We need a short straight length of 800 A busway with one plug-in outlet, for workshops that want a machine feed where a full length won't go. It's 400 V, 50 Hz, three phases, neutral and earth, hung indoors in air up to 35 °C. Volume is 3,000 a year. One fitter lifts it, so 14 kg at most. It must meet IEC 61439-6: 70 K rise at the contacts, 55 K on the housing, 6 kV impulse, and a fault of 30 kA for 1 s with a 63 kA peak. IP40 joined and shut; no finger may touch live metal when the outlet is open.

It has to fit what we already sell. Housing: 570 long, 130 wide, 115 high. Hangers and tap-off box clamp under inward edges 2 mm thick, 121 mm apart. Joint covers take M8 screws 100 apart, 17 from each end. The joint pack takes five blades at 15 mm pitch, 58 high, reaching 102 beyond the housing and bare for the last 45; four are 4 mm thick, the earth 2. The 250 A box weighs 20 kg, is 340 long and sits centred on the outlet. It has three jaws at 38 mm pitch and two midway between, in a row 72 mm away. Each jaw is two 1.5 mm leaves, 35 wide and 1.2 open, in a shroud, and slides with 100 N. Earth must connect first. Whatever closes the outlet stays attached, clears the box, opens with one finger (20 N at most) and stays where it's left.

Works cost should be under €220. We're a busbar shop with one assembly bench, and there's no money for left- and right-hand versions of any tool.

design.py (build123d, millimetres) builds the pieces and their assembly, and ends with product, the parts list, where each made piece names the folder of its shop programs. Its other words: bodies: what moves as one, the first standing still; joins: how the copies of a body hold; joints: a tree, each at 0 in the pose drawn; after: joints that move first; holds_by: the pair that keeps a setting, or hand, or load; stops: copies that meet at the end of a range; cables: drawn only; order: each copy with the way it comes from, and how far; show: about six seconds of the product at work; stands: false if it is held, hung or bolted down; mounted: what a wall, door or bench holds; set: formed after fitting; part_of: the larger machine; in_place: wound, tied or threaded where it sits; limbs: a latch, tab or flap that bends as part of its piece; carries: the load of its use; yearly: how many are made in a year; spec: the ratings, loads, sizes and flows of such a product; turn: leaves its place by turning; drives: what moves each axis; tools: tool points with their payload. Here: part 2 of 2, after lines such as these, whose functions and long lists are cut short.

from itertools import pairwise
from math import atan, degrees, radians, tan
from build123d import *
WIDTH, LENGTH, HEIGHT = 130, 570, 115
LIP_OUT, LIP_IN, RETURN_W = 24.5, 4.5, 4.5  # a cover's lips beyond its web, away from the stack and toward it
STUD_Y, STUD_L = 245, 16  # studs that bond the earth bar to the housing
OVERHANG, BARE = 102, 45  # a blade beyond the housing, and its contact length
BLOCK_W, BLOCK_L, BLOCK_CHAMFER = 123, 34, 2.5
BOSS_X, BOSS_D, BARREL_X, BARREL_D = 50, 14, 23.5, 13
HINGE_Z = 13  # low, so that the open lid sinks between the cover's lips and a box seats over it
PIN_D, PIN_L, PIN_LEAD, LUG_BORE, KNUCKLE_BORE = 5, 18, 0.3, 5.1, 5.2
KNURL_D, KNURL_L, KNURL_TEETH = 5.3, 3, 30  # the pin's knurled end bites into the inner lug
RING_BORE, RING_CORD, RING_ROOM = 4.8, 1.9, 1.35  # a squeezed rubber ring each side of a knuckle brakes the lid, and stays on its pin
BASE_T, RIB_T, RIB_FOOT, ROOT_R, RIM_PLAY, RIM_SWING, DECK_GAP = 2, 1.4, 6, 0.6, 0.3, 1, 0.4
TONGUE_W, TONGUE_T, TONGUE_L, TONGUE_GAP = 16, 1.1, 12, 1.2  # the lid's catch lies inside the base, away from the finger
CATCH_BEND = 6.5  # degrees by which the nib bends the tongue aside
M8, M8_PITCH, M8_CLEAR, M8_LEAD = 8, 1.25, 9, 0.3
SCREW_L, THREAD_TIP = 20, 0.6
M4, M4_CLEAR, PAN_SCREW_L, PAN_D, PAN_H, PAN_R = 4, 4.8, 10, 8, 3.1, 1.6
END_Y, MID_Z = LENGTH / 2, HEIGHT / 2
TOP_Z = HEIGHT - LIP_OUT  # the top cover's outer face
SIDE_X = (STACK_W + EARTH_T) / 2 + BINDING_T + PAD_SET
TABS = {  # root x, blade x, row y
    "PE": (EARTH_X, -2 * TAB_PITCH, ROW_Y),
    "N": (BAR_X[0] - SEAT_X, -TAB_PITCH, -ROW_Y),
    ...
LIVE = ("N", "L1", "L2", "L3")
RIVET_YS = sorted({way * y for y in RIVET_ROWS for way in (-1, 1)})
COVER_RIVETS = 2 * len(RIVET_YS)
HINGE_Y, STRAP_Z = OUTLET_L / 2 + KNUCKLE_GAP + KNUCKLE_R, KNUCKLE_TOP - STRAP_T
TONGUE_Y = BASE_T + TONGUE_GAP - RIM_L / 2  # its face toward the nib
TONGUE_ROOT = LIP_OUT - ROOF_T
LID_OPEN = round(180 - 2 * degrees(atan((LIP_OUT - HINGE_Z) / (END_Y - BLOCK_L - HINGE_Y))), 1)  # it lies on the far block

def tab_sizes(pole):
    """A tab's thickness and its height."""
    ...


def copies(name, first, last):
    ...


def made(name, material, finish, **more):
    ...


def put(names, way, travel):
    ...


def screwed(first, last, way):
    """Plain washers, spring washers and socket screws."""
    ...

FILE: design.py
def pan_screwed(first, last):
    """Small washers, spring washers and pan screws, from above."""
    return [put(copies(name, first, last), UP, 35) for name in ("Base washer", "Base spring washer", "Base screw")]


def conductor(pole):
    """A bar gets its tab, is plated, and is then insulated."""
    return {"group": pole, "steps": [{"put": [CONDUCTORS[pole]]}, put([f"{pole} tab-1"], UP, 20), {"put": [f"{pole} wrap-1"], "in_place": "wound"}]}


UP, DOWN, LEFT, RIGHT, NEAR, FAR = [0, 0, 1], [0, 0, -1], [-1, 0, 0], [1, 0, 0], [0, -1, 0], [0, 1, 0]
FAULT_PUSH, JAW_PUSH = 31, 100  # N on a mm of each side at the peak of a fault, and N with which a jaw slides on and off its tab
GREY, WHITE, TINNED = "#b4b5b0 paint", "#ecebe8 plastic", "#cfc3b3 tin"
CONDUCTORS = {"N": "Outer bar-1", "L1": "Inner bar-1", "L2": "Inner bar-2", "L3": "Outer bar-2"}
BANDS = [*copies("Stack binding", 1, 2), "Stack liner-1"]
LEAVES = [copies("Interleaf", 2 * gap + 1, 2 * gap + 2) for gap in range(3)]
BEDDINGS = {"L2": "Short bedding-1", "L3": "Long bedding-1", "N": "Short bedding-2"}  # in the order of their barriers

product = {
    "name": "Sandwich busway section, 800 A, with tap-off outlet",
    "yearly": 3000,
    "part_of": "busway run",
    "pieces": {
        **made("Bottom cover", "aluminium 6063-T6", GREY),
        **made("Top cover", "aluminium 6063-T6", GREY),
        **made("Side channel", "aluminium 6063-T6", GREY),
        **made("Earth channel", "aluminium 6063-T6", GREY),
        **made("Outer bar", "copper ETP", TINNED),
        **made("Inner bar", "copper ETP", TINNED),
        **made("Earth bar", "copper ETP", TINNED),
        **made("Earth tab", "copper ETP", TINNED),
        **made("N tab", "copper ETP", TINNED),
        **made("L1 tab", "copper ETP", TINNED),
        **made("L2 tab", "copper ETP", TINNED),
        **made("L3 tab", "copper ETP", TINNED),
        **made("N wrap", "insulation winding", WHITE, flexible=True),  # wraps and binding are many turns of polyester tape, class B
        **made("L1 wrap", "insulation winding", WHITE, flexible=True),
        **made("L2 wrap", "insulation winding", WHITE, flexible=True),
        **made("L3 wrap", "insulation winding", WHITE, flexible=True),
        **made("Stack binding", "insulation winding", WHITE, flexible=True),
        **made("Stack liner", "polyester film", WHITE),
        **made("Interleaf", "polyester film", WHITE),
        **made("Packing leaf", "polyester film", WHITE),
        **made("Pressure pad", "foam", "grey rubber"),  # closed-cell silicone sponge, 0.5 W/m K, 0.13 MPa at 25%, sold with adhesive on one face
        **made("Outlet barrier", "BMC", WHITE),
        **made("Short bedding", "cast polyurethane", WHITE),  # a two-part sealing paste, class B, that doesn't slump
        **made("Long bedding", "cast polyurethane", WHITE),
        **made("End block", "aluminium A380", "#858487 cast aluminium", threads=[
            *[{"male": False, "d": M8, "pitch": M8_PITCH, "from": [x, 0, LIP_OUT / 2], "to": [x, 0, -LIP_OUT / 2]} for x in (-BOSS_X, BOSS_X)],
            *[{"male": False, "d": M8, "pitch": M8_PITCH, "from": [x, -BLOCK_L / 2, 0], "to": [x, BLOCK_L / 2, 0]} for x in (-BARREL_X, BARREL_X)]]),
        **made("Guard plate", "structural steel S355", GREY),  # S355MC, the strip for cold forming
        **made("Outlet gasket", "foam", "dark grey rubber"),  # closed-cell EPDM
        **made("Outlet base", "PBT-GF30 V0", WHITE),
        **made("Outlet lid", "PC V0", WHITE),
        "Rivet": {"bought": "countersunk solid rivet GB/T 869 5 x 12", "material": "cold-heading steel C10C", "finish": "zinc steel", "set": True},
        "Socket screw": {"bought": f"ISO4762 M8x{SCREW_L}", "finish": "zinc steel"},
        "Washer": {"bought": "ISO7089 M8", "finish": "zinc steel"},
        "Spring washer": {"bought": "split lock washer DIN 7980 8", "material": "spring steel", "finish": "zinc steel"},
        "Conical washer": {"bought": "conical spring washer DIN 6796 6", "material": "spring steel", "finish": "zinc steel"},
        "Earth stud": {"bought": f"STUD M6x{STUD_L}"},
        "Earth nut": {"bought": "ISO4032 M6"},
        "Clinch nut": {"bought": "CLINCH M4"},
        "Base screw": {"bought": f"ISO7045 M4x{PAN_SCREW_L}"},
        "Base washer": {"bought": "small plain washer ISO 7092 4", "material": "steel DC01", "finish": "zinc steel"},
        "Base spring washer": {"bought": "split lock washer DIN 7980 4", "material": "spring steel", "finish": "zinc steel"},
        "Hinge pin": {"bought": f"knurled hinge pin {PIN_D} x {PIN_L}, straight knurl {KNURL_D} x {KNURL_L}", "material": "stainless steel 304", "finish": "stainless steel"},
        "Friction ring": {"bought": f"ORING {RING_BORE}x{RING_CORD}", "material": "silicone", "finish": "white rubber"},
        "Label": {"bought": "self-adhesive oval label 17 x 13", "material": "polyester film", "finish": "#efe3d0 plastic"},
        "Warning label": {"bought": "self-adhesive warning label 18 x 46", "material": "polyester film", "finish": "#f2c317 plastic"},
    },
    "bodies": {"housing": ["Bottom cover-1"], "lid": ["Outlet lid-1"]},
    "joins": [
        *[[f"{pole} tab-1", CONDUCTORS[pole], "solder"] for pole in LIVE],  # lap joints, resistance brazed with CuP-Ag foil
        ["Earth tab-1", "Earth bar-1", "weld"],  # TIG butt weld from the open side, against a backing bar, dressed flush
        *[[f"{pole} wrap-1", copper, "glue"] for pole in LIVE for copper in (CONDUCTORS[pole], f"{pole} tab-1")],  # the tape's own adhesive
        *[[name, f"{pole} wrap-1", "glue"] for names, poles in zip(LEAVES, pairwise(LIVE)) for name in names for pole in poles],  # epoxy-faced: they bond the stack
        ["Packing leaf-1", "N wrap-1", "glue"], ["Packing leaf-2", "L3 wrap-1", "glue"],
        *[[name, other, "glue"] for n, (pole, name) in enumerate(BEDDINGS.items(), 1) for other in (f"{pole} wrap-1", f"Outlet barrier-{n}")],  # the sealant's own bond
        *[[band, film, "glue"] for band in BANDS for film in ("N wrap-1", "L3 wrap-1")],  # adhesive-faced
        *[[pad, band, "glue"] for pad in copies("Pressure pad", 1, 2) for band in BANDS],  # the pads' adhesive face
        *[[name, "Earth bar-1", "press"] for name in copies("Earth stud", 1, 2)],  # studs and nuts clinch: the metal flows into their undercuts
        *[[name, "Top cover-1", "press"] for name in copies("Clinch nut", 1, 4)], ["Clinch nut-5", "Earth channel-1", "press"],
        *[[name, "Outlet base-1", "press"] for name in copies("Hinge pin", 1, 2)],
        *[[name, "Top cover-1", "glue"] for name in ("Outlet gasket-1", "Label-1")],  # transfer tape under each
        ["Warning label-1", "Outlet base-1", "glue"],  # the label's own adhesive
    ],
    # The lid stays on its pins. Open on the bare section, it lies below the lips as far as 195 from the outlet's middle: a box 380 long seats centred over it. With a joint cover's screws under it, even a box of 340 fouls it.
    "joints": [{"name": "lid", "type": "hinge", "on": "housing", "moves": "lid", "at": [0, HINGE_Y, TOP_Z + HINGE_Z], "axis": LEFT,
                "range": [0, LID_OPEN], "after": {"catch": CATCH_BEND}, "holds_by": ["Friction ring-1", "Outlet lid-1"]}],
    # The tongue bends along its whole length, not at its root alone
    "limbs": [{"name": "catch", "of": "Outlet lid-1", "at": [0, TONGUE_Y + TONGUE_T / 2, TOP_Z + TONGUE_ROOT - ROOT_R], "axis": RIGHT, "range": [0, CATCH_BEND],
               "box": [[-TONGUE_W / 2 - 0.2, TONGUE_Y - 0.2, TONGUE_ROOT - TONGUE_L - 0.2], [TONGUE_W / 2 + 0.2, TONGUE_Y + TONGUE_T + 0.2, TONGUE_ROOT - ROOT_R]]}],
    "stops": [{"joint": "lid", "at": 0, "between": ["Outlet lid-1", "Outlet base-1"]},
              {"joint": "lid", "at": LID_OPEN, "between": ["Outlet lid-1", "End block-2"]}],
    # In service it lies on a trapeze, flat or on its side, and clamps grip the covers' lips; the trapeze's rods stand outside the housing and the box
    "stands": False, "mounted": ["Bottom cover-1", "Top cover-1"],
    "drives": [],  # nothing is driven
    "tools": [{"on": "Top cover-1", "at": [0, 0, HEIGHT], "payload_kg": 20}],  # a 250 A tap-off box, clamped to the lips
    "carries": [{"on": ["Top cover-1"], "newtons": 200}],
    # Supply: 400 V, 50 Hz, 800 A from the joint pack at either end, through L1, L2, L3 and N to the other end.
    # Tap-off: 250 A from each bar through its tab. The run's feeder breaker and the box's own fuses protect them.
    # Earth: earth bar to its tab, and by two studs and the tab's screw to the earth channel; rivets and screws on bare seats bond all other housing metal.
    # The pads press the stack with 4 kN, 7 N on each mm, for good. Film and pad have 0.0098 m2 K/W on each side.
    # At 800 A the bars lose 190 W a metre and rise just under 60 K, the housing about 30 K.
    "cables": [],
    "order": [
        *[conductor(pole) for pole in LIVE],
        {"group": "PE", "steps": [{"put": ["Earth bar-1"]}, put(["Earth tab-1"], UP, 20), put(copies("Earth stud", 1, 2), RIGHT, 20)]},
        {"group": "earth side", "steps": [{"put": ["Earth channel-1"]}, put(["Clinch nut-5"], DOWN, 10)]},
        {"group": "core", "steps": [
            {"put": ["@N"]}, put(LEAVES[0], RIGHT, 60),
            put(["@L1"], RIGHT, 60), put(LEAVES[1], RIGHT, 60),
            put(["@L2"], RIGHT, 60), put(LEAVES[2], RIGHT, 60),
            put(["@L3"], RIGHT, 60), put(["Packing leaf-1"], LEFT, 60), put(["Packing leaf-2"], RIGHT, 60),
            put(["Stack liner-1"], DOWN, 70), {"put": copies("Stack binding", 1, 2), "in_place": "wound"},
            put(["Pressure pad-1"], LEFT, 60), put(["Pressure pad-2"], RIGHT, 60),
            put(["@PE"], LEFT, 60), put(["@earth side"], LEFT, 60), put(["Side channel-1"], RIGHT, 60),
            put(copies("Conical washer", 1, 2), LEFT, 30), put(copies("Earth nut", 1, 2), LEFT, 30), *pan_screwed(5, 5),
            put(copies("Outlet barrier", 1, 2), RIGHT, 60), put(["Outlet barrier-3"], LEFT, 60)]},
        # Each cover gets its blocks on the bench, where a torque wrench reaches their screws
        {"group": "top", "steps": [{"put": ["Top cover-1"]}, put(copies("Clinch nut", 1, 4), DOWN, 10),
                                   put(["End block-1"], NEAR, 40), put(["End block-2"], FAR, 40), *screwed(1, 4, DOWN)]},
        {"put": ["Bottom cover-1"]}, put(["End block-3"], NEAR, 40), put(["End block-4"], FAR, 40), *screwed(5, 8, UP),
        put(["@core"], UP, 40), put(["@top"], UP, 40),
        # A self-centring clamp presses the channels on the stack with 4 kN, whatever its width, and a comb holds blades and tabs.
        # With the windows taped over, the flanges are then drilled through the covers' holes, and riveted before the clamp lets go.
        put(copies("Rivet", 1, COVER_RIVETS), UP, 40), put(copies("Rivet", COVER_RIVETS + 1, 2 * COVER_RIVETS), DOWN, 40),
        {"put": list(BEDDINGS.values()), "in_place": "poured"},
        put(["Guard plate-1", "Guard plate-4"], RIGHT, 60), put(["Guard plate-2", "Guard plate-3"], LEFT, 60),
        *screwed(9, 12, NEAR), *screwed(13, 16, FAR),
        put(["Outlet gasket-1"], UP, 30), put(["Outlet base-1"], UP, 30), *pan_screwed(1, 4), put(["Warning label-1"], UP, 30),
        {"put": ["Outlet lid-1"], "turn": {"at": [0, HINGE_Y, TOP_Z + HINGE_Z], "axis": LEFT, "angle": 30}, "from": UP, "travel": 30},
        put(copies("Friction ring", 1, 4), UP, 15), put(["Hinge pin-1"], RIGHT, 25), put(["Hinge pin-2"], LEFT, 25),
        put(["Label-1"], UP, 30),
    ],
    "show": [{"move": {"catch": CATCH_BEND}, "seconds": 0.4}, {"move": {"lid": 20}, "seconds": 0.5},
             {"move": {"lid": LID_OPEN, "catch": 0}, "seconds": 1.8}, {"move": {"lid": LID_OPEN}, "seconds": 1},
             {"move": {"lid": 20, "catch": CATCH_BEND}, "seconds": 1.6}, {"move": {"lid": 0}, "seconds": 0.5}, {"move": {"catch": 0}, "seconds": 0.2}],
    "spec": {
        "size": [WIDTH, LENGTH + 2 * OVERHANG, HEIGHT],
        "grams": 12200,
        "volts": 400, "amps": 800, "hz": 50, "ka": 30, "bil_kv": 6, "watts_lost": 150, "cooling": "AN", "ip": "IP40",
        "loads": [
            *[{"on": copy, "newtons": FAULT_PUSH * (end - start), "way": way, "at": [way[0] * SIDE_X, (start + end) / 2, MID_Z]}
              for copy, way in (("Side channel-1", RIGHT), ("Earth channel-1", LEFT)) for start, end in pairwise([-END_Y, *RIVET_YS, END_Y])],
            *[{"on": f"{pole} tab-1" if pole in LIVE else "Earth tab-1", "newtons": JAW_PUSH, "way": way, "at": [x, y, TOP_Z + tab_sizes(pole)[1]]}
              for pole, (_, x, y) in TABS.items() for way in (DOWN, UP)],
            {"in": "Outlet base-1", "bar": 0},  # it holds only the room's air
        ],
        "mates": [["End block-1", "M8"], ["Earth stud-1", "stud M6"], ["Outer bar-1", "busway joint blade"], ["Outlet base-1", "busway tap-off outlet"]],
        "swap": {"pull": UP, "grip": "Top cover-1", "live": False, "tools": True},  # once both joint packs and the hangers' clamps are off
    },
}
